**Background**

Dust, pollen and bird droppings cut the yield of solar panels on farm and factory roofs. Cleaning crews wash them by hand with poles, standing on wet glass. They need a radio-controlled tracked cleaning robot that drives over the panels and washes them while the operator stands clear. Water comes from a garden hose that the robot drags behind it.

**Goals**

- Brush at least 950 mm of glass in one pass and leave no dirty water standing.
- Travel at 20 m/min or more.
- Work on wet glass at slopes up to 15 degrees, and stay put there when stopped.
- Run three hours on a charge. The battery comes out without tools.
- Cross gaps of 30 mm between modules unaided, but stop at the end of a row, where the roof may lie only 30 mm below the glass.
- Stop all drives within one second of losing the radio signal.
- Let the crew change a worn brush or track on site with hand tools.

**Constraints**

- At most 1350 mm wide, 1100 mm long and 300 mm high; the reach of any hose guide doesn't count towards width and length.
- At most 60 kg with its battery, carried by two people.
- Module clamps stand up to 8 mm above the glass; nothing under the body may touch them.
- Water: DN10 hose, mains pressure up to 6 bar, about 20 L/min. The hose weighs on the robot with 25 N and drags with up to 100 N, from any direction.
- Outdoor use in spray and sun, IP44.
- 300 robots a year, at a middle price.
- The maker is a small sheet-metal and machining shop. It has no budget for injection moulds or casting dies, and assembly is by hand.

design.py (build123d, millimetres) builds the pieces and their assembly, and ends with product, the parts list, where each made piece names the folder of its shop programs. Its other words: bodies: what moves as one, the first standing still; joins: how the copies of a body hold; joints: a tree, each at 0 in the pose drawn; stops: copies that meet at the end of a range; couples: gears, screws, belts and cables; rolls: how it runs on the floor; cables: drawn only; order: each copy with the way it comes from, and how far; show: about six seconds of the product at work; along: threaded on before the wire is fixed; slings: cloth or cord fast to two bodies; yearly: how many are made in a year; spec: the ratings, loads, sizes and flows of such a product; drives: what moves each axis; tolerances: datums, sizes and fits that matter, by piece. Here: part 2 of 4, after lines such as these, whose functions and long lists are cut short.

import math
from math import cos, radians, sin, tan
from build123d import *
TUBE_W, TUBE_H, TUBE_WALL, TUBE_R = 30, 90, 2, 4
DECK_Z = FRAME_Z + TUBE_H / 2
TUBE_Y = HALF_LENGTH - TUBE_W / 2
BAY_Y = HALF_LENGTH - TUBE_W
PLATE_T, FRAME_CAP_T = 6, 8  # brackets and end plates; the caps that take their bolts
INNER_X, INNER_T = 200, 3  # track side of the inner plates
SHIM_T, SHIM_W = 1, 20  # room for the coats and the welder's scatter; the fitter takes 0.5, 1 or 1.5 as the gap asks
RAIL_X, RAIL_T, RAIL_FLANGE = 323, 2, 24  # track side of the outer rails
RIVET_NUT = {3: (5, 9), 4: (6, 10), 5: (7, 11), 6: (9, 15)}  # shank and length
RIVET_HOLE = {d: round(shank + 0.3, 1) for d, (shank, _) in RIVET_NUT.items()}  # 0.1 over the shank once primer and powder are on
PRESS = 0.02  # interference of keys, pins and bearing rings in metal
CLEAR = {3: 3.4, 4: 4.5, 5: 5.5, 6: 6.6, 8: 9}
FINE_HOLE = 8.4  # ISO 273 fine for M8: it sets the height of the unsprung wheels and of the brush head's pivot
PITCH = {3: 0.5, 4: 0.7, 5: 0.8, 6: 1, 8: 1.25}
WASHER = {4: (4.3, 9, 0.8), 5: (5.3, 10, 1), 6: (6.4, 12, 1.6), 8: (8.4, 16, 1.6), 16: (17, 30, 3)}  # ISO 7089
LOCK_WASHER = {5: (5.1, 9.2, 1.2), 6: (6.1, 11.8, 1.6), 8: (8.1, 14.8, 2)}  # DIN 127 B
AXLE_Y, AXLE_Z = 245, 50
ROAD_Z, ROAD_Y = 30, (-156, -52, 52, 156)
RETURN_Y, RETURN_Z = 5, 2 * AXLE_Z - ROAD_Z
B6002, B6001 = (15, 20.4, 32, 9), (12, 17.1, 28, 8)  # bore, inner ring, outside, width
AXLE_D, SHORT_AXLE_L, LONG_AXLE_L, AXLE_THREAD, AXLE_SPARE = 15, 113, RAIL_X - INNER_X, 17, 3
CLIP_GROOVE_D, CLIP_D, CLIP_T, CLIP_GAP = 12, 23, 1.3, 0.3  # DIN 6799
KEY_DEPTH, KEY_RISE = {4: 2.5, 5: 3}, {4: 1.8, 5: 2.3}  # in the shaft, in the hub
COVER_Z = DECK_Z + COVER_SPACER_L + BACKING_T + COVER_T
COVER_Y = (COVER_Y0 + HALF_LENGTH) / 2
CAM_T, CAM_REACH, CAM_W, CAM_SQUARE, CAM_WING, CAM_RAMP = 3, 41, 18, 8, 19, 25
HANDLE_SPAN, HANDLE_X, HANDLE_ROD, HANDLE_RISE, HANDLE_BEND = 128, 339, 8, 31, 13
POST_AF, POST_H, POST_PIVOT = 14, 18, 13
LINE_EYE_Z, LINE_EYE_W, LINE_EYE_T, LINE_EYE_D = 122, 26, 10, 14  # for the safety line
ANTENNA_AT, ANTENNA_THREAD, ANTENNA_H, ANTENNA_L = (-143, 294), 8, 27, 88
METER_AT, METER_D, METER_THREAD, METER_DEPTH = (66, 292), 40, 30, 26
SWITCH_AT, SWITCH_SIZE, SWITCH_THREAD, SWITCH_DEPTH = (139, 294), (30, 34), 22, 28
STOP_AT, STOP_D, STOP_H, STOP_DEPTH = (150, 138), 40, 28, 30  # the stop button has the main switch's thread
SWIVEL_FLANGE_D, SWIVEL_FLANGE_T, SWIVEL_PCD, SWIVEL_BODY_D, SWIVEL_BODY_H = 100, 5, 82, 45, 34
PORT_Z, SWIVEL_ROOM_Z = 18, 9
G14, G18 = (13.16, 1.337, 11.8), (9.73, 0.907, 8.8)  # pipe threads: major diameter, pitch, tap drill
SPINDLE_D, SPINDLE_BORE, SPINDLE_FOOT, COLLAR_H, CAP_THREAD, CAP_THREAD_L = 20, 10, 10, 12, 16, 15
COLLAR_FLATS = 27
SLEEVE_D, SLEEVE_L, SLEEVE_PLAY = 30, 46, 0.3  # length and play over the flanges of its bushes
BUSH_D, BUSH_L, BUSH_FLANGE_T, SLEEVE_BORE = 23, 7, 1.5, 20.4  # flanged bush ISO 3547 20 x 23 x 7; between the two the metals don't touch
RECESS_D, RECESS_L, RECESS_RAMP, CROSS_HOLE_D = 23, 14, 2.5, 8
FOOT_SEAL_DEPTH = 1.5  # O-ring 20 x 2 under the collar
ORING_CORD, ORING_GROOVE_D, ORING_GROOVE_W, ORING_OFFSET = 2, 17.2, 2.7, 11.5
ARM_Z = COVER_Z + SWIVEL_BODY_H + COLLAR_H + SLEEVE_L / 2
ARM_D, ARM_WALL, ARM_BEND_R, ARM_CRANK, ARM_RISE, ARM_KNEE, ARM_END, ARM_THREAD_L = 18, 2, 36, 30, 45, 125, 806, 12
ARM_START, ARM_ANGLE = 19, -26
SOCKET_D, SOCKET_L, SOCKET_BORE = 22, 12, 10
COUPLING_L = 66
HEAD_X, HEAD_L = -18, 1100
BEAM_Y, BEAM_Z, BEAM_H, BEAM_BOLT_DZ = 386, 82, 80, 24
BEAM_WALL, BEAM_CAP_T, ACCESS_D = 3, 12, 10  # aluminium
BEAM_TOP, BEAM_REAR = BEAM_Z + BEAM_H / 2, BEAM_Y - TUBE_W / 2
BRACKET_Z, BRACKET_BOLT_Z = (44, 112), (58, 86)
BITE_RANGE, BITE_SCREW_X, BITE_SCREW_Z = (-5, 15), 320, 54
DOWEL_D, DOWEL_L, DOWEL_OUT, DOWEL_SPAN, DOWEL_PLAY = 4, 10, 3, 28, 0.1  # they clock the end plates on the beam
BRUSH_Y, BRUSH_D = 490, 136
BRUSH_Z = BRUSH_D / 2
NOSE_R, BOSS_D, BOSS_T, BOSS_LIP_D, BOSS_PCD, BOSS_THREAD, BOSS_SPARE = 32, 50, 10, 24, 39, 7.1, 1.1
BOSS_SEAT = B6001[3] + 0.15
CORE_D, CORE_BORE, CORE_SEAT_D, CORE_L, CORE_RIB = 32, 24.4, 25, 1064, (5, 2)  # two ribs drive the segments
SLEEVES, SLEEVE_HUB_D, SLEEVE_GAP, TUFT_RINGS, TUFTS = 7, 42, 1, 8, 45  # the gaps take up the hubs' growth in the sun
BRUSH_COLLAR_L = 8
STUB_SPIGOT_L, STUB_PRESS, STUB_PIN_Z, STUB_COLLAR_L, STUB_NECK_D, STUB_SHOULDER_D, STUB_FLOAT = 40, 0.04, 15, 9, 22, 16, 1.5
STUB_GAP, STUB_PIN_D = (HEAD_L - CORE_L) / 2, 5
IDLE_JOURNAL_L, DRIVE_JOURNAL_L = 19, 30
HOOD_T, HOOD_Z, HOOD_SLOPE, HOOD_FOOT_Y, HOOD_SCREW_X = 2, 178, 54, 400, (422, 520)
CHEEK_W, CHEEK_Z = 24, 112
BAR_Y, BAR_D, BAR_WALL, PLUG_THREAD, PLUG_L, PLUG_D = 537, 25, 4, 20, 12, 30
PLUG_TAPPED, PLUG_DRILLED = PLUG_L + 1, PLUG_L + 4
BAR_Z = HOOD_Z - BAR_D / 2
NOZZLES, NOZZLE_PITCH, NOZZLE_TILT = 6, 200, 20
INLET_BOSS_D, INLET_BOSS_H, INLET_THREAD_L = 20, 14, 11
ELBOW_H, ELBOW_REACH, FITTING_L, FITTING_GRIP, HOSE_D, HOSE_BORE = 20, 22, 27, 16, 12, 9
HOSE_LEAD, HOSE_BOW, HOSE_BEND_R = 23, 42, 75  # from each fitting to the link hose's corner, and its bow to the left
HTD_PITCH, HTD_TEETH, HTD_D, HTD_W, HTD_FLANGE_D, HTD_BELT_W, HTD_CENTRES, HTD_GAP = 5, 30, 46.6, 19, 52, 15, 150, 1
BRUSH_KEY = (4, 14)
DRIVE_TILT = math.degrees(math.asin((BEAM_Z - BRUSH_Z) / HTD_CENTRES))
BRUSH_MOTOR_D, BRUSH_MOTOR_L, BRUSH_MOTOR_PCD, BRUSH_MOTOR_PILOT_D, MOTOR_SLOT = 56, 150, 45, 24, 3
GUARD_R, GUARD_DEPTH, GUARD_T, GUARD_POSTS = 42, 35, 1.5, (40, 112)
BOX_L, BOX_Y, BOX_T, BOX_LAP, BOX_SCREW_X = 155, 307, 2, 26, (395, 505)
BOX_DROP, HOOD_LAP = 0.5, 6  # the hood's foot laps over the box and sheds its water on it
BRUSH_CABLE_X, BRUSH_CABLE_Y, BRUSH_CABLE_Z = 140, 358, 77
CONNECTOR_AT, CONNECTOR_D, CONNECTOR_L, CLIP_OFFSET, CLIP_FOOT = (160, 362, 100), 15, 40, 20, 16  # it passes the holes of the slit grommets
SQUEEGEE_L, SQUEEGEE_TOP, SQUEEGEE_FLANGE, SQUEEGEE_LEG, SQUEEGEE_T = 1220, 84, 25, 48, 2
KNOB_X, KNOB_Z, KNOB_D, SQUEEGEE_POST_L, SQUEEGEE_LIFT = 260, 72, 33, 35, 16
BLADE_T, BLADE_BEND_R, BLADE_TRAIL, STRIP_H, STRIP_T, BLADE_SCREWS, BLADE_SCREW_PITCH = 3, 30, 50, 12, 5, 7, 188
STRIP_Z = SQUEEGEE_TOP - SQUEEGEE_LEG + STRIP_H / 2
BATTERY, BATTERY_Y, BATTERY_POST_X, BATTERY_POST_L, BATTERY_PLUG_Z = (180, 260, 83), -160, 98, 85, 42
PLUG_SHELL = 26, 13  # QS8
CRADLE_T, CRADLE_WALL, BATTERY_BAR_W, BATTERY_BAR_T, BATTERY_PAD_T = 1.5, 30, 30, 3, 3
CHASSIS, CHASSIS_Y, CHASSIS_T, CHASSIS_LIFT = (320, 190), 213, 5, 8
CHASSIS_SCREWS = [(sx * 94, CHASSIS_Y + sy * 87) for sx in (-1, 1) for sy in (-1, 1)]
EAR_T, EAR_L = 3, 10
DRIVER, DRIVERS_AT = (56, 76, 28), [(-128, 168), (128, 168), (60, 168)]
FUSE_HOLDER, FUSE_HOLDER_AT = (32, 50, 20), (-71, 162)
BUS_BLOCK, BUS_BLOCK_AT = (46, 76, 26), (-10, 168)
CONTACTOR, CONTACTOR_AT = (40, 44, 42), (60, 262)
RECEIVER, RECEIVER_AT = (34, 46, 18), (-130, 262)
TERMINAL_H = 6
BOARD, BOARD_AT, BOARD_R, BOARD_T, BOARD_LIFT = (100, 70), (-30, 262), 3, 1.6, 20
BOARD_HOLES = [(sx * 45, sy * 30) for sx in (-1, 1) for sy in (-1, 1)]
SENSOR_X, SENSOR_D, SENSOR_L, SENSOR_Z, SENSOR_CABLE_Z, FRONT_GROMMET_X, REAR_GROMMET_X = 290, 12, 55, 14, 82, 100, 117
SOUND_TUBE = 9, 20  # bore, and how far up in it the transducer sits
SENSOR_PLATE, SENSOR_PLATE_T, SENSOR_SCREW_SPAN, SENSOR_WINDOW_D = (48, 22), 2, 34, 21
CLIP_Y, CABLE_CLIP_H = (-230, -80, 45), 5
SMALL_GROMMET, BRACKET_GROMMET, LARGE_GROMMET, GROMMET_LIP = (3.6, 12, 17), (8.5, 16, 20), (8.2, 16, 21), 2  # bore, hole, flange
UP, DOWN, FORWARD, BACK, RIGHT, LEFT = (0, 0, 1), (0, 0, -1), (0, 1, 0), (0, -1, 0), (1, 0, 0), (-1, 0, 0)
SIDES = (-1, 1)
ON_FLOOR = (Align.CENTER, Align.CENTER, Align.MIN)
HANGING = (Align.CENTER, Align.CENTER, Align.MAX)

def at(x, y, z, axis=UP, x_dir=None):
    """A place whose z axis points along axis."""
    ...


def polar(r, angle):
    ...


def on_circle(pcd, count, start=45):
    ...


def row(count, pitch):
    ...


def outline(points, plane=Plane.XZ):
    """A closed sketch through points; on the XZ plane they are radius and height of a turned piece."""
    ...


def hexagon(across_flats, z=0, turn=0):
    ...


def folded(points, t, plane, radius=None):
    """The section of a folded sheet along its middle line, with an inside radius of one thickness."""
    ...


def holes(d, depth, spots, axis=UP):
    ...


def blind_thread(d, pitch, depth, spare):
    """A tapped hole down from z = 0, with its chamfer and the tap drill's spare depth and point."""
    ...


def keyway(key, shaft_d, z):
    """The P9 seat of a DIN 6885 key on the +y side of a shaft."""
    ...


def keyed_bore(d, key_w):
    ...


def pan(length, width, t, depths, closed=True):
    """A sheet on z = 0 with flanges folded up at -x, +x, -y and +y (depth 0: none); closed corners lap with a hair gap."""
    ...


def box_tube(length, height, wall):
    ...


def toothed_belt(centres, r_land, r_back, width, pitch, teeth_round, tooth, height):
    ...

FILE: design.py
def make_latch_cam():
    """The wing at its tip is a ramp of 8 mm, twice what the gasket lifts the lid; it draws the lid down."""
    t, (run, drop) = CAM_T, polar(CAM_WING, CAM_RAMP)
    with BuildPart() as part:
        with BuildSketch():
            with Locations((0, -CAM_W / 2)):
                Rectangle(CAM_W, CAM_REACH + CAM_W / 2, align=(Align.CENTER, Align.MIN))
            Rectangle(CAM_SQUARE + 0.2, CAM_SQUARE + 0.2, mode=Mode.SUBTRACT)
        extrude(amount=t)
        fillet(part.edges().filter_by(Axis.Z).group_by(Axis.Y)[0], 3)
        knee = CAM_W / 2 + t
        extrude(folded([(0, t / 2), (knee, t / 2), (knee + run, t / 2 - drop)], t, Plane.XZ.offset(-CAM_REACH), 4), CAM_W, dir=BACK)
    return part.part


def make_handle_post():
    """The bail folds toward +y."""
    r = HANDLE_ROD / 2
    with BuildPart() as part:
        extrude(hexagon(POST_AF), POST_H)
        with Locations((0, -r, POST_PIVOT - r)):
            Box(r + 0.2, POST_AF, POST_H, align=(Align.CENTER, Align.MIN, Align.MIN), mode=Mode.SUBTRACT)
        holes(3.1, POST_AF, [(0, 0, POST_PIVOT)], RIGHT)
        holes(5, 8, [(0, 0, 0)])
    return part.part


def make_handle_bail():
    """Its pins lie on the x axis."""
    r, half, neck = HANDLE_ROD / 2, HANDLE_SPAN / 2, 9
    with BuildPart() as part:
        with BuildLine(Plane.XZ) as path:
            FilletPolyline((-half, neck), (-half, HANDLE_RISE), (half, HANDLE_RISE), (half, neck), radius=HANDLE_BEND)
        with BuildSketch(Plane((-half, 0, neck))):
            Circle(r)
        sweep(path=path.line)
        with Locations(*[(s * half, 0, 0) for s in SIDES]):
            Box(r, HANDLE_ROD, neck + 1, align=ON_FLOOR)
            Cylinder(r, r, rotation=(0, 90, 0))
            Cylinder(1.5, POST_AF, rotation=(0, 90, 0))
    return part.part


def make_line_eye():
    """x runs forward from the middle of the rear tube, y up from the glass. Two bolts hold it to the tube's cap."""
    low = BRACKET_BOLT_Z[0]
    with BuildPart() as part:
        with BuildSketch():
            with Locations((0, (low + LINE_EYE_Z) / 2)):
                SlotCenterToCenter(LINE_EYE_Z - low, LINE_EYE_W, rotation=90)
        extrude(amount=LINE_EYE_T / 2, both=True)
        holes(CLEAR[8], LINE_EYE_T, [(0, z, 0) for z in BRACKET_BOLT_Z])
        holes(LINE_EYE_D, LINE_EYE_T, [(0, LINE_EYE_Z, 0)])
        chamfer(part.edges().filter_by(GeomType.CIRCLE).filter_by(lambda edge: abs(edge.radius - LINE_EYE_D / 2) < 0.01), 1)
    return part.part


def make_antenna():
    with BuildPart() as part:
        revolve(outline([(0, -12), (ANTENNA_THREAD / 2, -12), (ANTENNA_THREAD / 2, 0), (8, 0), (8, 3), (5.5, 4), (4.5, ANTENNA_H + 4), (0, ANTENNA_H + 4)]), Axis.Z)
        whip = [(6, 0), (6, 4), (-24, 4.5), (2 - ANTENNA_L, 3.8), (-ANTENNA_L, 2), (-ANTENNA_L, 0)]
        revolve(outline(whip, Plane((0, 0, ANTENNA_H), x_dir=FORWARD, z_dir=RIGHT)), Axis((0, 0, ANTENNA_H), FORWARD))
    return part.part


def make_battery_meter():
    r, body = METER_D / 2, METER_THREAD / 2
    with BuildPart() as part:
        revolve(outline([(0, -METER_DEPTH), (body, -METER_DEPTH), (body, 0), (r, 0), (r, 1.5), (r - 1.5, 3), (r - 4, 3), (r - 4, 2.2), (0, 2.2)]), Axis.Z)
    return part.part


def make_stop_button():
    r, body, neck = STOP_D / 2, SWITCH_THREAD / 2, 15
    with BuildPart() as part:
        revolve(outline([(0, -STOP_DEPTH), (body, -STOP_DEPTH), (body, 0), (neck, 0), (neck, 10), (r, 13), (r, 21), (r - 6, STOP_H - 1), (0, STOP_H)]), Axis.Z)
    return part.part


def make_main_switch():
    with BuildPart() as part:
        with BuildSketch(Plane.XY.offset(1)):
            RectangleRounded(SWITCH_SIZE[0] - 3, SWITCH_SIZE[1] - 3, 2.5)
        extrude(amount=1.5)
        Cylinder(SWITCH_THREAD / 2, 2, align=ON_FLOOR)
        Cylinder(8, 4.5, align=ON_FLOOR)
        Cylinder(SWITCH_THREAD / 2, SWITCH_DEPTH, align=HANGING)
    return part.part


def make_switch_boot():
    """Its lip is squeezed between the bezel and the cover."""
    with BuildPart() as part:
        with BuildSketch(Plane.XY.offset(-0.25)):
            RectangleRounded(*SWITCH_SIZE, 4)
        extrude(amount=3.75)
        Cylinder(10, 6, align=ON_FLOOR)
        fillet(part.edges().group_by(Axis.Z)[-1], 1)
        add(make_main_switch(), mode=Mode.SUBTRACT)
    return part.part


# ---------------------------------------------------------------- swivel, arm and water fittings
def make_swivel_base():
    flange, body, room, c = SWIVEL_FLANGE_D / 2, SWIVEL_BODY_D / 2, SPINDLE_D / 2 - 0.75, 0.5
    seal, seal_z, thread_end = SPINDLE_D / 2 + ORING_CORD, SWIVEL_BODY_H - FOOT_SEAL_DEPTH, SWIVEL_BODY_H - SPINDLE_FOOT - 3
    with BuildPart() as part:
        revolve(outline([(0, 0), (flange - c, 0), (flange, c), (flange, SWIVEL_FLANGE_T - c), (flange - c, SWIVEL_FLANGE_T), (body, SWIVEL_FLANGE_T), (body, SWIVEL_BODY_H - 1),
                         (body - 1, SWIVEL_BODY_H), (seal, SWIVEL_BODY_H), (seal, seal_z), (SPINDLE_D / 2, seal_z), (SPINDLE_D / 2, thread_end), (room, thread_end), (room, SWIVEL_ROOM_Z), (0, SWIVEL_ROOM_Z)]), Axis.Z)
        holes(CLEAR[5], SWIVEL_FLANGE_T, [(x, y, 0) for x, y in on_circle(SWIVEL_PCD, 4)])
        holes(G14[0], body - 4, [(0, body, PORT_Z)], FORWARD)  # G1/4 outlet
    return part.part


SPINDLE_TOP = COLLAR_H + SLEEVE_L + CAP_THREAD_L
SPINDLE_PORT_Z = COLLAR_H + SLEEVE_L / 2


def make_swivel_spindle():
    """Hollow, with an M20 x 1.5 foot, a cross hole between two O-ring grooves, and M16 x 1.5 for the cap nut; a spanner on the collar's flats holds it while that nut is turned."""
    r, foot, top, bore, collar, c = SPINDLE_D / 2 - 0.03, SPINDLE_D / 2, CAP_THREAD / 2, SPINDLE_BORE / 2, SLEEVE_D / 2, 1
    shoulder, mid, relief, drilled = COLLAR_H + SLEEVE_L, SPINDLE_PORT_Z, 2.5, SPINDLE_PORT_Z + CROSS_HOLE_D
    groove = lambda z, w, d: [(r, z - w / 2), (d / 2, z - w / 2), (d / 2, z + w / 2), (r, z + w / 2)]
    with BuildPart() as part:
        revolve(outline([(bore, -SPINDLE_FOOT), (foot - c, -SPINDLE_FOOT), (foot, c - SPINDLE_FOOT), (foot, -relief), (foot - 1.1, -relief), (foot - 1.1, 0), (collar, 0), (collar, COLLAR_H), (r, COLLAR_H),
                         *groove(mid - ORING_OFFSET, ORING_GROOVE_W, ORING_GROOVE_D), *groove(mid + ORING_OFFSET, ORING_GROOVE_W, ORING_GROOVE_D),
                         (r, shoulder - 0.4), (r - 0.4, shoulder), (top - 1.1, shoulder), (top - 1.1, shoulder + relief), (top, shoulder + relief), (top, SPINDLE_TOP - c), (top - c, SPINDLE_TOP),
                         (0, SPINDLE_TOP), (0, drilled + bore * tan(radians(31))), (bore, drilled)]), Axis.Z)
        holes(CROSS_HOLE_D, SPINDLE_D, [(0, 0, mid)], RIGHT)
        with Locations(*[(x, 0, 0) for x in row(2, COLLAR_FLATS + 2)]):
            Box(2, SLEEVE_D, COLLAR_H, align=ON_FLOOR, mode=Mode.SUBTRACT)
    return part.part


SLEEVE_END = (SLEEVE_L - SLEEVE_PLAY) / 2 - BUSH_FLANGE_T
BUSH_SEAT_L = BUSH_L - BUSH_FLANGE_T + 0.5


def make_swivel_sleeve():
    """A bush is pressed into each end; seats and bore are reamed after welding. Water runs round the spindle in the recess, whose ramps also keep the edge of the side hole off the O-rings."""
    bore, seat, r, end = SLEEVE_BORE / 2, BUSH_D / 2, SLEEVE_D / 2, SLEEVE_END
    floor = end - BUSH_SEAT_L
    half = [(RECESS_D / 2, RECESS_L / 2), (bore, RECESS_L / 2 + RECESS_RAMP), (bore, floor - 1.9), (seat - 0.2, floor), (seat, floor), (seat, end - 0.5), (seat + 0.5, end), (r - 0.5, end), (r, end - 0.5)]
    with BuildPart() as part:
        revolve(outline(half + [(x, -z) for x, z in reversed(half)]), Axis.Z)
        holes(SOCKET_BORE, r - 5, [(r, 0, 0)], RIGHT)
    return part.part


def make_swivel_bush():
    """z = 0 bears on the sleeve; pressed in, its bore closes to E10. The arm's 29 N m put 750 N on each, or 5.4 MPa."""
    bore, seat, flange, tip = SPINDLE_D / 2 + 0.07, BUSH_D / 2 + 0.03, SLEEVE_D / 2, BUSH_FLANGE_T - BUSH_L
    with BuildPart() as part:
        revolve(outline([(bore, tip), (seat - 0.4, tip), (seat, tip + 0.7), (seat, 0), (flange, 0), (flange, BUSH_FLANGE_T), (bore + 0.5, BUSH_FLANGE_T), (bore, BUSH_FLANGE_T - 0.8)]), Axis.Z)
    return part.part


def make_arm_socket():
    """Saddled on the sleeve, whose axis runs along y, so that the seam closes all round; z = 0 is the saddle's crown. A pin through both bores lines it up for welding."""
    r, bore, seat, floor, sleeve = SOCKET_D / 2, SOCKET_BORE / 2, ARM_D / 2 + 0.1, ARM_START - SLEEVE_D / 2, SLEEVE_D / 2
    with BuildPart() as part:
        revolve(outline([(bore, -sleeve), (r, -sleeve), (r, SOCKET_L - 0.5), (r - 0.5, SOCKET_L), (seat, SOCKET_L), (seat, floor), (bore, floor)]), Axis.Z)
        with Locations(at(0, 0, -sleeve, FORWARD)):
            Cylinder(sleeve, SLEEVE_L, mode=Mode.SUBTRACT)
    return part.part


def make_hose_arm():
    """The swivel's axis is the z axis; the far end has an M18 x 1.5 thread."""
    with BuildPart() as part:
        with BuildLine(Plane.XZ) as path:
            FilletPolyline((ARM_START, 0), (ARM_KNEE, 0), (ARM_KNEE + ARM_RISE / tan(radians(ARM_CRANK)), ARM_RISE), (ARM_END, ARM_RISE), radius=ARM_BEND_R)
        with BuildSketch(Plane.YZ.offset(ARM_START)):
            Circle(ARM_D / 2)
            Circle(ARM_D / 2 - ARM_WALL, mode=Mode.SUBTRACT)
        sweep(path=path.line)
    return part.part


def make_hose_coupling():
    grip = ARM_THREAD_L - 2
    with BuildPart() as part:
        revolve(outline([(0, 0), (10, 0), (10, 18), (11.5, 18), (11.5, 26), (10, 27), (10, 32), (12.5, 33), (12.5, 44), (11.5, 45), (11.5, 50), (12.5, 51), (12.5, COUPLING_L - 6),
                         (10, COUPLING_L - 4), (10, COUPLING_L), (0, COUPLING_L)]), Axis.Z)
        extrude(hexagon(22), 15)
        Hole(5)
        holes(ARM_D, grip, [(0, 0, 0)])
        holes(15, 20, [(0, 0, COUPLING_L)])
    return part.part


def make_cap_nut():  # DIN 917
    with BuildPart() as part:
        extrude(hexagon(24), 14)
        revolve(outline([(0, 14), (12, 14), (10, 16), (0, 17)]), Axis.Z)
        holes(CAP_THREAD, 13.5, [(0, 0, 0)])
    return part.part


def make_push_in_fitting():
    with BuildPart() as part:
        revolve(outline([(0, -9), (G14[0] / 2, -9), (G14[0] / 2, 0), (9, 0), (9, FITTING_L - 3), (0, FITTING_L - 3)]), Axis.Z)
        extrude(hexagon(19, 10), 11)
        Hole(HOSE_BORE / 2)
        holes(HOSE_D, FITTING_GRIP - 3, [(0, 0, FITTING_L - 3)])
    return part.part


def make_fitting_collet():
    with BuildPart() as part:
        revolve(outline([(HOSE_D / 2, -3), (7.5, -3), (7.5, -2), (10, -2), (10, 0), (HOSE_D / 2, 0)]), Axis.Z)
    return part.part


def make_inlet_boss():
    """Saddled on the spray bar, whose axis is the x axis; tapped G1/4 after welding."""
    top = BAR_D / 2 + INLET_BOSS_H
    with BuildPart() as part:
        Cylinder(INLET_BOSS_D / 2, top, align=ON_FLOOR)
        Cylinder(BAR_D / 2, BAR_D, rotation=(0, 90, 0), mode=Mode.SUBTRACT)
        Hole(G14[2] / 2)
        holes(G14[0], INLET_THREAD_L, [(0, 0, top)])
    return part.part


def make_inlet_elbow():
    """The socket points to -y."""
    with BuildPart() as part:
        revolve(outline([(0, -9), (G14[0] / 2, -9), (G14[0] / 2, 0), (8, 0), (8, ELBOW_H), (0, ELBOW_H)]), Axis.Z)
        extrude(hexagon(17), 5)
        with Locations(at(0, 0, ELBOW_H, BACK)):
            Sphere(8.6)
            Cylinder(8.2, ELBOW_REACH, align=ON_FLOOR)
        with Locations(at(0, -9, ELBOW_H, BACK)):
            Cylinder(9.5, ELBOW_REACH - 9, align=ON_FLOOR)
        holes(8, ELBOW_H + 3, [(0, 0, 0)])
        holes(8.4, ELBOW_REACH, [(0, -ELBOW_REACH, ELBOW_H)], BACK)
        holes(G14[0], 10, [(0, -ELBOW_REACH, ELBOW_H)], BACK)
    return part.part


OUTLET = Vector(0, COVER_Y + SWIVEL_BODY_D / 2, COVER_Z + PORT_Z)
INLET = Vector(HEAD_X, BAR_Y - ELBOW_REACH, HOOD_Z + INLET_BOSS_H + ELBOW_H)


def make_link_hose():
    """From the swivel's outlet, which is the origin, over the beam's handle to the elbow. Its bow is the slack for the head's whole range of bite. It is pulled off for transport."""
    seat, free, far = Vector(0, FITTING_L - FITTING_GRIP, 0), Vector(0, FITTING_L + HOSE_LEAD, 0), INLET - OUTLET
    with BuildPart() as part:
        with BuildLine() as path:
            FilletPolyline(seat, free, far / 2 + Vector(LEFT) * HOSE_BOW, far - free, far - seat, radius=HOSE_BEND_R)
        with BuildSketch(Plane(seat, z_dir=FORWARD)):
            Circle(HOSE_D / 2)
            Circle(HOSE_BORE / 2, mode=Mode.SUBTRACT)
        sweep(path=path.line)
    return part.part


def make_nozzle():
    with BuildPart() as part:
        revolve(outline([(0, -6), (G18[0] / 2, -6), (G18[0] / 2, 0), (5.5, 0), (5.5, 16), (4.5, 18), (0, 18)]), Axis.Z)
        extrude(hexagon(13, 3), 8)
        holes(5, 14, [(0, 0, 0)])
        Hole(0.9)
        with Locations((0, 0, 18)):  # the slit spreads the fan along the bar
            Box(12, 1.2, 4, mode=Mode.SUBTRACT)
    return part.part


def make_bar_plug():
    with BuildPart() as part:
        revolve(outline([(0, 2 - PLUG_L), (PLUG_THREAD / 2, 2 - PLUG_L), (PLUG_THREAD / 2, 0), (PLUG_D / 2, 0), (PLUG_D / 2, 4), (PLUG_D / 2 - 1, 5), (0, 5)]), Axis.Z)
        extrude(hexagon(10, 5), -8, mode=Mode.SUBTRACT)
    return part.part


# ---------------------------------------------------------------- brush head
def make_beam():
    top, rear = BEAM_H / 2, -TUBE_W / 2
    with BuildPart() as part:
        add(box_tube(HEAD_L - 2 * BEAM_CAP_T, BEAM_H, BEAM_WALL))
        holes(RIVET_HOLE[5], BEAM_WALL, [(s * x, 0, top) for s in SIDES for x in HOOD_SCREW_X])
        holes(CLEAR[5], BEAM_WALL, [(x, 0, top) for x in row(2, HANDLE_SPAN)])
        holes(ACCESS_D, BEAM_WALL, [(x, 0, -top) for x in row(2, HANDLE_SPAN)], DOWN)  # way in for the handle's screws
        holes(RIVET_HOLE[4], BEAM_WALL, [(x - HEAD_X, 0, -top) for x in BOX_SCREW_X], DOWN)
        holes(RIVET_HOLE[6], BEAM_WALL, [(s * BITE_SCREW_X - HEAD_X, rear, BITE_SCREW_Z - BEAM_Z) for s in SIDES], BACK)
        holes(RIVET_HOLE[4], BEAM_WALL, [(CONNECTOR_AT[0] + CLIP_OFFSET - HEAD_X, rear, CONNECTOR_AT[2] - CLIP_FOOT - BEAM_Z)], BACK)
    return part.part


def make_beam_cap():
    with BuildPart() as part:
        with BuildSketch():
            RectangleRounded(TUBE_W, BEAM_H, TUBE_R)
        extrude(amount=BEAM_CAP_T / 2, both=True)
        holes(8, BEAM_CAP_T, [(0, z, 0) for z in row(2, 2 * BEAM_BOLT_DZ)])
        holes(DOWEL_D - PRESS, BEAM_CAP_T, [(0, z, 0) for z in row(2, DOWEL_SPAN)])
    return part.part


PIVOT = TUBE_Y - BEAM_REAR, BRACKET_BOLT_Z[1]


def swing(z):
    """How far back and forward of the pivot a bolt at that height moves in the bracket, over the range of the bite."""
    return [bite * (PIVOT[1] - z) / (BRUSH_Y - TUBE_Y) for bite in BITE_RANGE]


def bracket():
    """x runs forward from the beam's rear face, y up from the glass."""
    with BuildPart() as part:
        with BuildSketch() as sketch:
            with Locations((0, BRACKET_Z[0])):
                Rectangle(BEAM_REAR - BAY_Y, BRACKET_Z[1] - BRACKET_Z[0], align=(Align.MAX, Align.MIN))
            fillet(sketch.vertices().group_by(Axis.X)[0], 5)
        extrude(amount=PLATE_T / 2, both=True)
        holes(FINE_HOLE, PLATE_T, [(*PIVOT, 0)])
    return part.part


def make_bracket():
    back, forward = swing(BRACKET_BOLT_Z[0])
    with BuildPart() as part:
        add(bracket())
        with BuildSketch():
            with Locations((PIVOT[0] + (back + forward) / 2, BRACKET_BOLT_Z[0])):
                SlotCenterToCenter(forward - back, CLEAR[8])
        extrude(amount=PLATE_T, both=True, mode=Mode.SUBTRACT)
    return part.part


def make_cable_bracket():
    """Its slot widens from the pivot and is open below: to lift the head off, the two bolts beside the brush motor need only be slackened."""
    (y, z), low = PIVOT, BRACKET_Z[0]
    back, forward = swing(low)
    slot = [(y - FINE_HOLE / 2, z), (y + back - CLEAR[8] / 2, low), (y + forward + CLEAR[8] / 2, low), (y + FINE_HOLE / 2, z)]
    with BuildPart() as part:
        add(bracket())
        extrude(outline(slot, Plane.XY), PLATE_T, both=True, mode=Mode.SUBTRACT)
        holes(BRACKET_GROMMET[1], PLATE_T, [(BRUSH_CABLE_Y - BEAM_REAR, BRUSH_CABLE_Z, 0)])
    return part.part


def make_bracket_shim():
    """y is the robot's z; it is dropped over the bolts and hangs on the upper one."""
    low, high = BRACKET_Z[0], DECK_Z - TUBE_R
    with BuildPart() as part:
        with BuildSketch():
            with Locations((0, (low + high) / 2)):
                RectangleRounded(TUBE_W, high - low, 2)
            with Locations((0, (low + BRACKET_BOLT_Z[1]) / 2)):
                SlotCenterToCenter(BRACKET_BOLT_Z[1] - low, CLEAR[8], rotation=90, mode=Mode.SUBTRACT)
        extrude(amount=SHIM_T)
    return part.part


BOSS_SCREWS = on_circle(BOSS_PCD, 3, 0)
BEAM_FROM_BRUSH = BEAM_Y - BRUSH_Y, BEAM_Z - BRUSH_Z
DOWEL_SPOTS = [(BEAM_FROM_BRUSH[0], BEAM_FROM_BRUSH[1] + dz, PLATE_T / 2) for dz in row(2, DOWEL_SPAN)]
DOWEL_HOLE, DOWEL_DEPTH = DOWEL_D + DOWEL_PLAY, DOWEL_OUT + 0.5


def along_drive(distance):
    """A point on the line from the motor to the brush, measured from the motor's axis."""
    return polar(HTD_CENTRES - distance, 180 - DRIVE_TILT)


def end_plate_holes(middle):
    holes(middle, PLATE_T, [(0, 0, 0)])
    holes(CLEAR[4], PLATE_T, [(x, y, 0) for x, y in BOSS_SCREWS])
    holes(CLEAR[8], PLATE_T, [(BEAM_FROM_BRUSH[0], BEAM_FROM_BRUSH[1] + dz, 0) for dz in row(2, 2 * BEAM_BOLT_DZ)])


def make_end_plate():
    """The brush's axis is the z axis; x runs forward and y up. It slides off over the idle bearing, which floats in its boss."""
    y, z = BEAM_FROM_BRUSH
    upper, lower = Vector(y + TUBE_W / 2, z + BEAM_H / 2), Vector(y - TUBE_W / 2, z - BEAM_H / 2)
    touch = lambda p, s: polar(NOSE_R, math.degrees(math.atan2(p.Y, p.X) + s * math.acos(NOSE_R / p.length)))
    with BuildPart() as part:
        with BuildSketch():
            with BuildLine():
                Polyline(touch(upper, -1), upper, (lower.X, upper.Y), lower, touch(lower, 1))
                ThreePointArc(touch(lower, 1), (NOSE_R, 0), touch(upper, -1))
            make_face()
        extrude(amount=PLATE_T / 2, both=True)
        end_plate_holes(B6001[2] + 1)
        holes(DOWEL_HOLE, DOWEL_DEPTH, DOWEL_SPOTS)  # blind, from the inner face
    return part.part


MOTOR_SCREWS = on_circle(BRUSH_MOTOR_PCD, 4)


def make_drive_plate():
    """Also closes the motor box and backs the guard; the motor slides in slots to tension the belt."""
    (y, z), motor = BEAM_FROM_BRUSH, Vector(along_drive(0))
    with BuildPart() as part:
        with BuildSketch():
            with Locations(along_drive(HTD_CENTRES / 2)):
                SlotCenterToCenter(HTD_CENTRES, 2 * GUARD_R, rotation=-DRIVE_TILT)
            with Locations((y + TUBE_W / 2, z)):
                Rectangle(BEAM_Y + TUBE_W / 2 - BOX_Y, BEAM_H, align=(Align.MAX, Align.CENTER))
            with Locations(motor):
                SlotCenterToCenter(MOTOR_SLOT, BRUSH_MOTOR_PILOT_D + 0.4, mode=Mode.SUBTRACT)
                with Locations(*MOTOR_SCREWS):
                    SlotCenterToCenter(MOTOR_SLOT, 6, mode=Mode.SUBTRACT)
        extrude(amount=PLATE_T / 2, both=True)
        end_plate_holes(BOSS_LIP_D)
        holes(DOWEL_HOLE, PLATE_T, DOWEL_SPOTS)  # under the guard
        holes(4, PLATE_T, [(*along_drive(d), 0) for d in GUARD_POSTS])
    return part.part


def make_bearing_boss():
    """z = 0 bears on the plate; the drive plate shuts its 6001 bearing in. A sleeve presses the inner ring home through the lip."""
    seat, lip, r, depth, c = B6001[2] / 2, BOSS_LIP_D / 2, BOSS_D / 2, BOSS_SEAT, 0.5
    with BuildPart() as part:
        revolve(outline([(seat + c, 0), (r, 0), (r, BOSS_T - 1), (r - 1, BOSS_T), (lip + c, BOSS_T), (lip, BOSS_T - c), (lip, depth), (seat, depth), (seat, c)]), Axis.Z)
        with Locations(*[at(x, y, 0, DOWN) for x, y in BOSS_SCREWS]):
            add(blind_thread(4, PITCH[4], BOSS_THREAD, BOSS_SPARE), mode=Mode.SUBTRACT)
    return part.part


def ribbed(play=0):
    """The outline of the roller's core."""
    with BuildSketch() as sketch:
        Circle(CORE_D / 2 + play)
        Rectangle(CORE_D + 2 * (CORE_RIB[1] + play), CORE_RIB[0] + 2 * play)
    return sketch.sketch


def core_section():
    with BuildSketch() as sketch:
        add(ribbed())
        Circle(CORE_BORE / 2, mode=Mode.SUBTRACT)
    return sketch.sketch


CORE_SEAT_L = STUB_SPIGOT_L + 2


def make_roller_core():
    with BuildPart() as part:
        extrude(core_section(), CORE_L / 2, both=True)
        holes(CORE_SEAT_D, CORE_SEAT_L, [(0, 0, z) for z in row(2, CORE_L)])
        holes(STUB_PIN_D - PRESS, CORE_D, [(0, 0, z) for z in row(2, CORE_L - 2 * STUB_PIN_Z)], FORWARD)
    return part.part


STUB_BEARING_Z = STUB_GAP + PLATE_T
HTD_X = HEAD_X + HEAD_L / 2 + PLATE_T + BOSS_T + HTD_GAP + HTD_W / 2


def stub(shoulder, journal):
    """z = 0 bears on the end of the core. The bearing's seat is k5, against the shoulder; beyond it the journal is h6."""
    spigot, collar, neck, seat, r, c = (CORE_SEAT_D + STUB_PRESS) / 2, CORE_D / 2, STUB_NECK_D / 2, B6001[0] / 2 + 0.003, B6001[0] / 2 - 0.005, 0.5
    end, seat_end = STUB_BEARING_Z + journal, shoulder + B6001[3]
    with BuildPart() as part:
        revolve(outline([(0, -STUB_SPIGOT_L), (spigot - 1, -STUB_SPIGOT_L), (spigot, 2 - STUB_SPIGOT_L), (spigot, 0), (collar, 0), (collar, STUB_COLLAR_L - c), (collar - c, STUB_COLLAR_L),
                         (neck, STUB_COLLAR_L), (neck, STUB_GAP - 3), (STUB_SHOULDER_D / 2, STUB_GAP - 3), (STUB_SHOULDER_D / 2, shoulder), (seat, shoulder), (seat, seat_end), (r, seat_end + c),
                         (r, end - c), (r - c, end), (0, end)]), Axis.Z)
        holes(STUB_PIN_D - PRESS, CORE_D, [(0, 0, -STUB_PIN_Z)], FORWARD)
    return part.part


def make_idle_stub():
    return stub(STUB_BEARING_Z - STUB_FLOAT, IDLE_JOURNAL_L)


def make_drive_stub():
    with BuildPart() as part:
        add(stub(STUB_BEARING_Z, DRIVE_JOURNAL_L))
        extrude(keyway(BRUSH_KEY, B6001[0], HTD_X - HEAD_X - CORE_L / 2), CORE_D, mode=Mode.SUBTRACT)
    return part.part

def make_brush_collar():
    """It butts on the ends of the core's ribs and keeps the segments on; with the end plate off, it and they slide over the idle bearing."""
    bore, r, c = CORE_D / 2 + 0.05, SLEEVE_HUB_D / 2, 0.5
    with BuildPart() as part:
        revolve(outline([(bore, c), (bore + c, 0), (r - c, 0), (r, c), (r, BRUSH_COLLAR_L - c), (r - c, BRUSH_COLLAR_L), (bore + c, BRUSH_COLLAR_L), (bore, BRUSH_COLLAR_L - c)]), Axis.Z)
        holes(4, r - 10, [(0, r, BRUSH_COLLAR_L / 2)], FORWARD)
    return part.part


def make_bristle_sleeve():
    length, step = CORE_L / SLEEVES, 360 / TUFTS
    pitch = length / TUFT_RINGS
    with BuildPart() as part:
        Cylinder(SLEEVE_HUB_D / 2, length - SLEEVE_GAP)
        for k, z in enumerate(row(TUFT_RINGS, pitch)):
            tufts = [polar(r, (n + k % 2 / 2 + share) * step - 90) for n in range(TUFTS) for r, share in ((BRUSH_D / 2, -0.17), (BRUSH_D / 2, 0.17), (SLEEVE_HUB_D / 2 + 1, 0.5))]
            extrude(outline(tufts, Plane.XY.offset(z)), pitch / 2 - 1, both=True)
        extrude(ribbed(0.15), length, both=True, mode=Mode.SUBTRACT)
    return part.part


HOOD_CREASE_Y = HOOD_FOOT_Y + (HOOD_Z - HOOD_T - BEAM_TOP) / tan(radians(HOOD_SLOPE))


def make_hood():
    """y and z are the robot's; the front edge is welded to the spray bar."""
    t = HOOD_T
    front = BAR_Y - math.sqrt((BAR_D / 2) ** 2 - (BAR_D / 2 - t) ** 2)
    with BuildPart() as part:
        extrude(folded([(BEAM_REAR + 1, BEAM_TOP + t / 2), (HOOD_FOOT_Y, BEAM_TOP + t / 2), (HOOD_CREASE_Y, HOOD_Z - t / 2), (front, HOOD_Z - t / 2)], t, Plane.YZ), HEAD_L / 2 - 0.5, both=True)
        with Locations((HEAD_L / 2 - 0.5, BEAM_REAR + 1, BEAM_TOP)):
            Box(BOX_L, HOOD_LAP + 1, t, align=(Align.MAX, Align.MAX, Align.MIN))
        holes(CLEAR[5], t, [(s * x, BEAM_Y, BEAM_TOP) for s in SIDES for x in (*HOOD_SCREW_X, HANDLE_SPAN / 2)])
        holes(INLET_BOSS_D + 0.4, t, [(0, BAR_Y, HOOD_Z)])
    return part.part


def make_hood_cheek():
    """x and y are the robot's y and z."""
    slope, shift = tan(radians(HOOD_SLOPE)), tan(radians(HOOD_SLOPE / 2))
    top, low, rear = HOOD_Z - HOOD_T, HOOD_Z - CHEEK_W - 1, BEAM_Y + TUBE_W / 2 + 2
    crease, inner = HOOD_CREASE_Y + shift * HOOD_T / 2, HOOD_CREASE_Y + shift * CHEEK_W
    heel = inner - (low - BEAM_TOP) / slope
    with BuildPart() as part:
        with BuildSketch() as sketch:
            Polygon((rear, CHEEK_Z), (heel, CHEEK_Z), (heel, BEAM_TOP), (inner, low), (BAR_Y - 4, low), (BAR_Y - 4, top), (crease, top), (rear, top - (crease - rear) * slope), align=None)
            fillet(sketch.vertices().group_by(Axis.Y)[-1].sort_by(Axis.X)[0], HOOD_T + 0.5)
            with Locations((BAR_Y, BAR_Z)):
                Circle(BAR_D / 2 + 0.1, mode=Mode.SUBTRACT)
        extrude(amount=HOOD_T / 2, both=True)
    return part.part


NOZZLE_WAY = (0, sin(radians(NOZZLE_TILT)), -cos(radians(NOZZLE_TILT)))


def make_spray_bar():
    r = BAR_D / 2
    with BuildPart() as part:
        with BuildSketch(Plane.YZ):
            Circle(r)
            Circle(r - BAR_WALL, mode=Mode.SUBTRACT)
        extrude(amount=HEAD_L / 2, both=True)
        ends = [(s * HEAD_L / 2, 0, 0) for s in SIDES]
        holes(PLUG_THREAD - 1.5, PLUG_DRILLED, ends, RIGHT)
        holes(PLUG_THREAD, PLUG_TAPPED, ends, RIGHT)  # M20 x 1.5
        holes(G14[2], r - 3, [(0, 0, r)])  # under the inlet's boss
        holes(G18[0], r - 3, [(x, r * NOZZLE_WAY[1], r * NOZZLE_WAY[2]) for x in row(NOZZLES, NOZZLE_PITCH)], NOZZLE_WAY)  # G1/8
    return part.part


def make_brush_gearmotor():
    r, back = BRUSH_MOTOR_D / 2, -BRUSH_MOTOR_L
    with BuildPart() as part:
        revolve(outline([(0, back), (r - 2, back), (r, back + 2), (r, back + 20), (r - 1, back + 20), (r - 1, -50), (r, -50), (r, 0), (BRUSH_MOTOR_PILOT_D / 2, 0), (BRUSH_MOTOR_PILOT_D / 2, 3), (0, 3)]), Axis.Z)
        holes(B6001[0] + 0.1, 20, [(0, 0, 0)])
        holes(5, 11, [(x, y, 0) for x, y in MOTOR_SCREWS])
    return part.part


def make_brush_gearmotor_output():
    pulley = HTD_X - HEAD_X - HEAD_L / 2
    with BuildPart() as part:
        with Locations((0, 0, -19.9)):
            Cylinder(B6001[0] / 2, 19.9 + pulley + HTD_W / 2, align=ON_FLOOR)
        extrude(keyway(BRUSH_KEY, B6001[0], pulley), CORE_D, mode=Mode.SUBTRACT)
    return part.part


def make_belt_pulley():
    """The hub reaches back to the bearing; the set screw lies opposite the key."""
    hub = BOSS_T + HTD_GAP - B6001[3]
    with BuildPart() as part:
        with BuildSketch():
            Circle(HTD_D / 2)
            with PolarLocations(HTD_D / 2, HTD_TEETH, 90 - DRIVE_TILT):
                Polygon((0, 1.7), (-2.2, 1), (-2.2, -1), (0, -1.7), align=None, mode=Mode.SUBTRACT)
        extrude(amount=HTD_W / 2 - 1, both=True)
        with Locations(*[(0, 0, z) for z in row(2, HTD_W - 1)]):
            Cylinder(HTD_FLANGE_D / 2, 1)
        with Locations((0, 0, -HTD_W / 2)):
            Cylinder(STUB_SHOULDER_D / 2 + 0.4, hub, align=HANGING)
        extrude(keyed_bore(B6001[0], BRUSH_KEY[0]), HTD_W, both=True, mode=Mode.SUBTRACT)
        holes(4, HTD_D / 2 - 5, [(0, -HTD_D / 2, 0)], BACK)
    return part.part


def make_brush_belt():
    return toothed_belt(HTD_CENTRES, HTD_D / 2, HTD_D / 2 + 1.7, HTD_BELT_W, HTD_PITCH, HTD_TEETH, (3, 1.6), 2.1)


def make_guard_band():
    with BuildPart() as part:
        with BuildSketch():
            SlotCenterToCenter(HTD_CENTRES, 2 * GUARD_R)
            SlotCenterToCenter(HTD_CENTRES, 2 * (GUARD_R - GUARD_T), mode=Mode.SUBTRACT)
            with Locations((0, -GUARD_R)):  # the welded seam
                Rectangle(0.4, 4 * GUARD_T, mode=Mode.SUBTRACT)
        extrude(amount=GUARD_DEPTH)
    return part.part


def make_guard_face():
    with BuildPart() as part:
        with BuildSketch():
            SlotCenterToCenter(HTD_CENTRES, 2 * GUARD_R)
        extrude(amount=GUARD_T)
        holes(CLEAR[4], GUARD_T, [(d - HTD_CENTRES / 2, 0, 0) for d in GUARD_POSTS])
    return part.part


BOX_X, BOX_H = HEAD_X + HEAD_L / 2 - BOX_L / 2 - 0.5, BEAM_H + BOX_T - BOX_DROP
BOX_Z = BEAM_TOP - BOX_DROP - BOX_H / 2


def make_motor_box():
    """The rear wall lies on z = 0, with z forward and y down; the bottom laps under the beam, and drains at its open corners."""
    depth = BEAM_REAR - BOX_Y - 0.5
    with BuildPart() as part:
        add(pan(BOX_L, BOX_H, BOX_T, (depth, 0, depth, depth + BOX_LAP)))
        holes(CLEAR[4], BOX_T, [(x - BOX_X, BOX_H / 2, BEAM_Y - BOX_Y) for x in BOX_SCREW_X], FORWARD)
        with BuildSketch(Plane.YZ.offset(-BOX_L / 2)):
            with Locations((BOX_Z - BRUSH_CABLE_Z, BRUSH_CABLE_Y - BOX_Y)):  # the cable enters its grommet's hole by a slit
                Circle(LARGE_GROMMET[1] / 2)
                Rectangle(9, depth, align=(Align.CENTER, Align.MIN))
        extrude(amount=BOX_T, mode=Mode.SUBTRACT)
    return part.part


# ---------------------------------------------------------------- squeegee: y = 0 is the front face of the rail's leg, z is the robot's
BLADE_SCREW_SPOTS = [(x, 0, STRIP_Z) for x in row(BLADE_SCREWS, BLADE_SCREW_PITCH)]


def make_squeegee_rail():
    t = SQUEEGEE_T
    with BuildPart() as part:
        extrude(folded([(SQUEEGEE_FLANGE - t, SQUEEGEE_TOP - t / 2), (-t / 2, SQUEEGEE_TOP - t / 2), (-t / 2, SQUEEGEE_TOP - SQUEEGEE_LEG)], t, Plane.YZ), SQUEEGEE_L / 2, both=True)
        fillet(part.edges().filter_by(Axis.Y).group_by(Axis.Z)[0] + part.edges().filter_by(Axis.Z).group_by(Axis.Y)[-1], 3)
        with BuildSketch(Plane.XZ):
            with Locations(*[(s * KNOB_X - HEAD_X, KNOB_Z - SQUEEGEE_LIFT / 2) for s in SIDES]):
                SlotOverall(SQUEEGEE_LIFT + 8, CLEAR[8], rotation=90)
        extrude(amount=t, mode=Mode.SUBTRACT)
        holes(CLEAR[4], t, BLADE_SCREW_SPOTS, BACK)
    return part.part


def make_squeegee_blade():
    """A flat strip of 50 Shore A that hangs 44 mm out of a rail 36 mm over the glass; it is drawn as the glass bends it, pressing with 5 to 10 N.

    When the robot backs or turns it flips over like a wiper's. If its lip catches in a gap, it buckles at 30 N of drag and 93 N of lift; 150 N would lift the robot's rear.
    """
    t, trail = BLADE_T, radians(BLADE_TRAIL)
    knee, tip = SQUEEGEE_TOP - SQUEEGEE_LEG - (BLADE_BEND_R + t / 2) * tan(trail / 2), t / 2 * sin(trail)
    with BuildPart() as part:
        extrude(folded([(t / 2, STRIP_Z + STRIP_H / 2), (t / 2, knee), (t / 2 - (knee - tip) * tan(trail), tip)], t, Plane.YZ, BLADE_BEND_R), SQUEEGEE_L / 2, both=True)
        holes(CLEAR[4], t, BLADE_SCREW_SPOTS, BACK)
    return part.part


def make_blade_strip():
    with BuildPart() as part:
        Box(SQUEEGEE_L, STRIP_H, STRIP_T)
        holes(4, STRIP_T, [(x, 0, 0) for x, _, _ in BLADE_SCREW_SPOTS])
    return part.part


def make_knob():
    with BuildPart() as part:
        with BuildSketch(Plane.XY.offset(9)):
            Circle(KNOB_D / 2)
            with PolarLocations(KNOB_D / 2 + 1.5, 7):
                Circle(4.5, mode=Mode.SUBTRACT)
        extrude(amount=11)
        Cylinder(8, 9, align=ON_FLOOR)
        Cylinder(4, 16, align=HANGING)
    return part.part


# ---------------------------------------------------------------- electrics
def make_battery():
    with BuildPart() as part:
        Box(*BATTERY, align=ON_FLOOR)
        fillet(part.edges().filter_by(Axis.Z), 8)
        with Locations((0, BATTERY[1] / 2, BATTERY_PLUG_Z)):  # keyed socket
            Box(PLUG_SHELL[0], 20, PLUG_SHELL[1], mode=Mode.SUBTRACT)
        with Locations(*[(s * BATTERY[0] / 2, -60, BATTERY[2] - 22) for s in SIDES]):  # finger grips
            Box(24, 80, 20, mode=Mode.SUBTRACT)
    return part.part


def make_battery_plug():
    with BuildPart() as part:
        Box(PLUG_SHELL[0] + 0.08, PLUG_SHELL[1] + 0.08, 9, align=HANGING)
        Box(PLUG_SHELL[0] + 4, PLUG_SHELL[1] + 4, 24, align=ON_FLOOR)
    return part.part


def make_battery_cradle():
    with BuildPart() as part:
        add(pan(2 * BATTERY_POST_X + 24, BATTERY[1] + 2 * CRADLE_T + 4, CRADLE_T, (0, 0, CRADLE_WALL, CRADLE_WALL)))
        holes(CLEAR[5], CRADLE_T, [(s * BATTERY_POST_X, 0, 0) for s in SIDES])
    return part.part


def make_battery_bar():
    with BuildPart() as part:
        with BuildSketch():
            RectangleRounded(2 * BATTERY_POST_X + 24, BATTERY_BAR_W, 5)
        extrude(amount=BATTERY_BAR_T)
        holes(CLEAR[6], BATTERY_BAR_T, [(s * BATTERY_POST_X, 0, 0) for s in SIDES])
    return part.part


def make_battery_pad():
    with BuildPart() as part:
        Box(BATTERY[0] - 20, BATTERY_BAR_W - 4, BATTERY_PAD_T, align=ON_FLOOR)
    return part.part


MODULES = [(DRIVER, spot) for spot in DRIVERS_AT] + [(FUSE_HOLDER, FUSE_HOLDER_AT), (BUS_BLOCK, BUS_BLOCK_AT), (CONTACTOR, CONTACTOR_AT), (RECEIVER, RECEIVER_AT)]
MODULE_SCREWS = [(x, y + dy) for size, (x, y) in MODULES for dy in row(2, size[1] + EAR_L)]
BOARD_SCREWS = [(BOARD_AT[0] + x, BOARD_AT[1] + y) for x, y in BOARD_HOLES]
DRIVER_PLUGS = {"motor": (0, -27), "supply": (-12, 8), "signal": (12, 27)}
FUSE_POSTS = {"in": (0, -15), "main": (-7, 15), "logic": (8, 15)}
BUS_POSTS = {"minus": (0, -30), "plus": (0, 30), "left": (-14, 8), "right": (14, -8), "brush": (14, 12), "logic": (-14, -12)}
CONTACTOR_POSTS = {"in": (10, -12), "out": (-10, -12), "coil": (0, 12)}
RECEIVER_PLUGS = {"data": (0, -12), "antenna": (0, 14)}


def make_chassis_plate():
    """Carries the electrics and spreads the drivers' heat."""
    with BuildPart() as part:
        with BuildSketch():
            RectangleRounded(*CHASSIS, 6)
        extrude(amount=CHASSIS_T)
        for d, spots in ((CLEAR[4], CHASSIS_SCREWS), (4, MODULE_SCREWS), (3, BOARD_SCREWS)):
            holes(d, CHASSIS_T, [(x, y - CHASSIS_Y, 0) for x, y in spots])
    return part.part


def make_control_board():
    with BuildPart() as part:
        with BuildSketch():
            RectangleRounded(*BOARD, BOARD_R)
        extrude(amount=BOARD_T)
        holes(3.2, BOARD_T, [(x, y, 0) for x, y in BOARD_HOLES])
    return part.part


def module(size, terminals, plug):
    """A bought housing with two screw ears, and its plugs or terminals on top."""
    with BuildPart() as part:
        Box(*size, align=ON_FLOOR)
        fillet(part.edges().filter_by(Axis.Z), 2)
        Box(size[0] - 8, size[1] + 2 * EAR_L, EAR_T, align=ON_FLOOR)
        with Locations(*[(x, y, size[2]) for x, y in terminals.values()]):
            Box(*plug, TERMINAL_H, align=ON_FLOOR)
        holes(CLEAR[4], EAR_T, [(0, y, 0) for y in row(2, size[1] + EAR_L)])
    return part.part


def make_motor_driver():
    return module(DRIVER, DRIVER_PLUGS, (22, 12))


def make_fuse_holder():
    return module(FUSE_HOLDER, FUSE_POSTS, (10, 10))


def make_bus_block():
    return module(BUS_BLOCK, BUS_POSTS, (12, 11))


def make_contactor():
    return module(CONTACTOR, CONTACTOR_POSTS, (11, 11))


def make_receiver():
    return module(RECEIVER, RECEIVER_PLUGS, (10, 8))


def make_edge_sensor():
    """Its window is taught on a gauge before it is fitted, and stays stored: a roof or a rail more than 16 mm under the glass reads as an edge, and so do mud and a broken lead.

    The tube keeps the brush's spray off. The controller slows to a crawl at the first missing echo, lets 40 mm of silence pass as a gap between modules, and stops within 45 mm more, before the end axle passes the rim.
    """
    with BuildPart() as part:
        revolve(outline([(0, SOUND_TUBE[1]), (SOUND_TUBE[0] / 2, SOUND_TUBE[1]), (SOUND_TUBE[0] / 2, 0), (SENSOR_D / 2, 0), (SENSOR_D / 2, SENSOR_L - 4), (3.5, SENSOR_L - 4), (3.5, SENSOR_L), (0, SENSOR_L)]), Axis.Z)
    return part.part


def make_sensor_plate():
    with BuildPart() as part:
        with BuildSketch():
            RectangleRounded(*SENSOR_PLATE, 4)
        extrude(amount=SENSOR_PLATE_T)
        Hole(SENSOR_D / 2 + 0.2)
        holes(CLEAR[4], SENSOR_PLATE_T, [(x, 0, 0) for x in row(2, SENSOR_SCREW_SPAN)])
    return part.part


def make_cable_clip():
    """The cable runs along y."""
    with BuildPart() as part:
        Box(12, 12, 1.5, align=ON_FLOOR)
        Box(6, 5, CABLE_CLIP_H + 3, align=ON_FLOOR)
        holes(SMALL_GROMMET[0] + 0.1, 5, [(0, 0, CABLE_CLIP_H)], FORWARD)
    return part.part


def grommet(size, panel, squeeze=(0, 0)):
    bore, hole, flange = (d / 2 for d in size)
    waist, low, high = hole + squeeze[0], squeeze[1] - panel, -squeeze[1]
    with BuildPart() as part:
        revolve(outline([(bore, -panel - GROMMET_LIP), (hole - 0.5, -panel - GROMMET_LIP), (hole + 1, low), (waist, low), (waist, high), (flange, high), (flange - 1, GROMMET_LIP), (bore, GROMMET_LIP)]), Axis.Z)
    return part.part


def make_brush_socket():
    r = CONNECTOR_D / 2
    with BuildPart() as part:
        revolve(outline([(0, 10), (r - 2, 10), (r - 2, 0), (r, 0), (r, CONNECTOR_L - 10), (5, CONNECTOR_L), (0, CONNECTOR_L)]), Axis.Z)
    return part.part


def make_brush_plug():
    r = CONNECTOR_D / 2
    with BuildPart() as part:
        revolve(outline([(0, -9), (r - 2.5, -9), (r - 1.97, -8), (r - 1.97, 0), (r, 0), (r, CONNECTOR_L - 10), (5, CONNECTOR_L), (0, CONNECTOR_L)]), Axis.Z)
    return part.part


def make_plug_clip():
    """x runs to the beam, y up. It is open on top: the connector is lifted out on its slack and mated above the beam."""
    r, wall = CONNECTOR_D / 2, BEAM_REAR - CONNECTOR_AT[1]
    with BuildPart() as part:
        with BuildSketch():
            Circle(wall - 0.1)
            with Locations((wall, 0)):
                Rectangle(2, CLIP_FOOT + 6, align=(Align.MAX, Align.MAX))
            Circle(r, mode=Mode.SUBTRACT)
            Rectangle(CONNECTOR_D - 1.5, wall, align=(Align.CENTER, Align.MIN), mode=Mode.SUBTRACT)
        extrude(amount=6, both=True)
        holes(CLEAR[4], 2, [(wall, -CLIP_FOOT, 0)], RIGHT)
    return part.part


# ---------------------------------------------------------------- standard parts
CAP_HEAD = {3: (5.5, 2.5), 4: (7, 3), 5: (8.5, 4), 6: (10, 5), 8: (13, 6)}  # ISO 4762: head, key
BUTTON_HEAD = {3: (5.7, 1.65, 2), 4: (7.6, 2.2, 2.5), 5: (9.5, 2.75, 3), 8: (14, 4.4, 5)}  # ISO 7380: head, height, key
HEX = {4: (7, 2.8, 3.2, 5), 5: (8, 3.5, 4.7, 6.2), 6: (10, 4, 5.2, 7), 8: (13, 5.3, 6.8, 8)}  # across flats; heights of head, nut and lock nut


def cap_screw(d, length):
    head, key = CAP_HEAD[d]
    with BuildPart() as part:
        revolve(outline([(0, -length), (d * 0.4, -length), (d / 2, d / 10 - length), (d / 2, 0), (head / 2, 0), (head / 2, d * 0.9), (head / 2 - d / 10, d), (0, d)]), Axis.Z)
        extrude(hexagon(key, d), -d * 0.55, mode=Mode.SUBTRACT)
    return part.part


def button_screw(d, length):
    head, high, key = BUTTON_HEAD[d]
    with BuildPart() as part:
        with BuildSketch(Plane.XZ):
            with BuildLine():
                Polyline((head / 5, high), (0, high), (0, -length), (d * 0.4, -length), (d / 2, d / 10 - length), (d / 2, 0), (head / 2, 0), (head / 2, high * 0.15))
                RadiusArc((head / 5, high), (head / 2, high * 0.15), head * 0.55)
            make_face()
        revolve(axis=Axis.Z)
        extrude(hexagon(key, high), -high * 0.6, mode=Mode.SUBTRACT)
    return part.part


def hex_bolt(d, length):
    with BuildPart() as part:
        extrude(hexagon(HEX[d][0]), HEX[d][1])
        Cylinder(d / 2, length, align=HANGING)
    return part.part


def set_screw(d, length):
    with BuildPart() as part:
        revolve(outline([(0, -length), (d * 0.38, -length), (d / 2, d * 0.12 - length), (d / 2, 0), (0, 0)]), Axis.Z)
        extrude(hexagon(d / 2), -d * 0.4, mode=Mode.SUBTRACT)
    return part.part


def nut(d, across_flats, height, collar=0):
    with BuildPart() as part:
        extrude(hexagon(across_flats), height)
        if collar:
            Cylinder(across_flats * 0.47, collar, align=ON_FLOOR)
        Hole(d / 2)
    return part.part


def lock_nut(d):
    return nut(d, HEX[d][0], HEX[d][2], HEX[d][3])


def wing_nut():
    with BuildPart() as part:
        Cone(5, 4, 6.5, align=ON_FLOOR)
        extrude(outline([(-4, 2.3), (4, 2.3), (12.5, 8.5), (12.5, 11.5), (8.5, 13), (3, 6.5), (-3, 6.5), (-8.5, 13), (-12.5, 11.5), (-12.5, 8.5)]), 1, both=True)
        Hole(2.5)
    return part.part


def ring(bore, outside, height):
    with BuildPart() as part:
        Cylinder(outside / 2, height, align=ON_FLOOR)
        if bore:
            Hole(bore / 2)
    return part.part


def dowel(d, length):
    with BuildPart() as part:
        Cylinder(d / 2, length, align=ON_FLOOR)
        chamfer(part.edges().filter_by(GeomType.CIRCLE), d / 10)
    return part.part


def lock_washer(d):
    """Pressed flat, with its slanted split."""
    bore, outside, t = LOCK_WASHER[d]
    with BuildPart() as part:
        add(ring(bore, outside, t))
        with Locations(Location((0, 0, t / 2), (30, 0, 0))):
            Box(outside, t / 2, 3 * t, align=(Align.MIN, Align.CENTER, Align.CENTER), mode=Mode.SUBTRACT)
    return part.part


def inner_ring(bearing):
    with BuildPart() as part:
        add(ring(bearing[0], bearing[1], bearing[3]))
        chamfer(part.edges().filter_by(GeomType.CIRCLE).group_by(SortBy.RADIUS)[0], 0.3)
    return part.part


def outer_ring(bearing):
    with BuildPart() as part:
        add(ring(bearing[1] + 0.6, bearing[2], bearing[3]))
        chamfer(part.edges().filter_by(GeomType.CIRCLE).group_by(SortBy.RADIUS)[-1], 0.3)
    return part.part


def rivet_nut(d):  # as set, with its neck swelled into the hole; its flush head and the bulge behind the wall are left off
    shank, length = RIVET_NUT[d]
    with BuildPart() as part:
        Cylinder(shank / 2, length, align=HANGING)
        Cylinder(RIVET_HOLE[d] / 2, BEAM_WALL, align=HANGING)
        Hole(d / 2)
    return part.part


def clinch_nut():
    with BuildPart() as part:
        revolve(outline([(1.5, -0.9), (2.1, -0.9), (2.1, 0), (3.15, 0), (3.15, 1.5), (1.5, 1.5)]), Axis.Z)
    return part.part


def e_clip():
    """It is open toward +x."""
    with BuildPart() as part:
        with BuildSketch():
            Circle(CLIP_D / 2)
            Circle(CLIP_GROOVE_D / 2, mode=Mode.SUBTRACT)
            Rectangle(CLIP_D, CLIP_GROOVE_D * 0.86, align=(Align.MIN, Align.CENTER), mode=Mode.SUBTRACT)
        extrude(amount=CLIP_T)
    return part.part


def o_ring(bore):
    with BuildPart() as part:
        Torus((bore + ORING_CORD) / 2, ORING_CORD / 2)
    return part.part


def parallel_key(key):
    """It stands on its seat, with its length along x."""
    with BuildPart() as part:
        with BuildSketch():
            SlotOverall(key[1], key[0])
        extrude(amount=key[0])
    return part.part


def hex_spacer(d, across_flats, length, male, female):
    """The stud points down from z = 0; without one it is tapped through."""
    with BuildPart() as part:
        extrude(hexagon(across_flats), length)
        if male:
            Cylinder(d / 2, male, align=HANGING)
        holes(d, female, [(0, 0, length)])
    return part.part


# ---------------------------------------------------------------- where every copy stands; left comes before right
def track(s, out, y, z, way=1):
    """On the track of side s, so far out from the inner plate; z points outward (way = -1: inward) and y up."""
    return at(s * (INNER_X + out), y, z, (s * way, 0, 0), (0, s * way, 0))


def upright(x, y, z):
    """A plate or a shaft across the robot: x runs forward, y up and z to the right."""
    return at(x, y, z, RIGHT, FORWARD)


def head(s, out, y, z, way=1):
    """At the brush head's end s, so far out from the end of the beam."""
    return at(HEAD_X + s * (HEAD_L / 2 + out), y, z, (s * way, 0, 0), FORWARD if s * way > 0 else BACK)


def lifted(places, height):
    return [p * Pos(0, 0, height) for p in places]


def on_washers(places, d):
    return lifted(places, WASHER[d][2])


def on_lock_washers(places, d):
    return lifted(places, LOCK_WASHER[d][2])


def key_place(shaft, shaft_d, key):
    return shaft * at(0, shaft_d / 2 - KEY_DEPTH[key[0]], 0, FORWARD, UP)


WHEEL_SPOTS = [(AXLE_Y, AXLE_Z), (RETURN_Y, RETURN_Z), *[(y, ROAD_Z) for y in ROAD_Y]]
RAIL_OUT = LONG_AXLE_L + RAIL_T
DRIVE_AXES = [track(s, 0, -AXLE_Y, AXLE_Z) for s in SIDES]
SWIVEL = at(0, COVER_Y, ARM_Z) * Rot(0, 0, ARM_ANGLE)
SPINDLE_Z = COVER_Z + SWIVEL_BODY_H
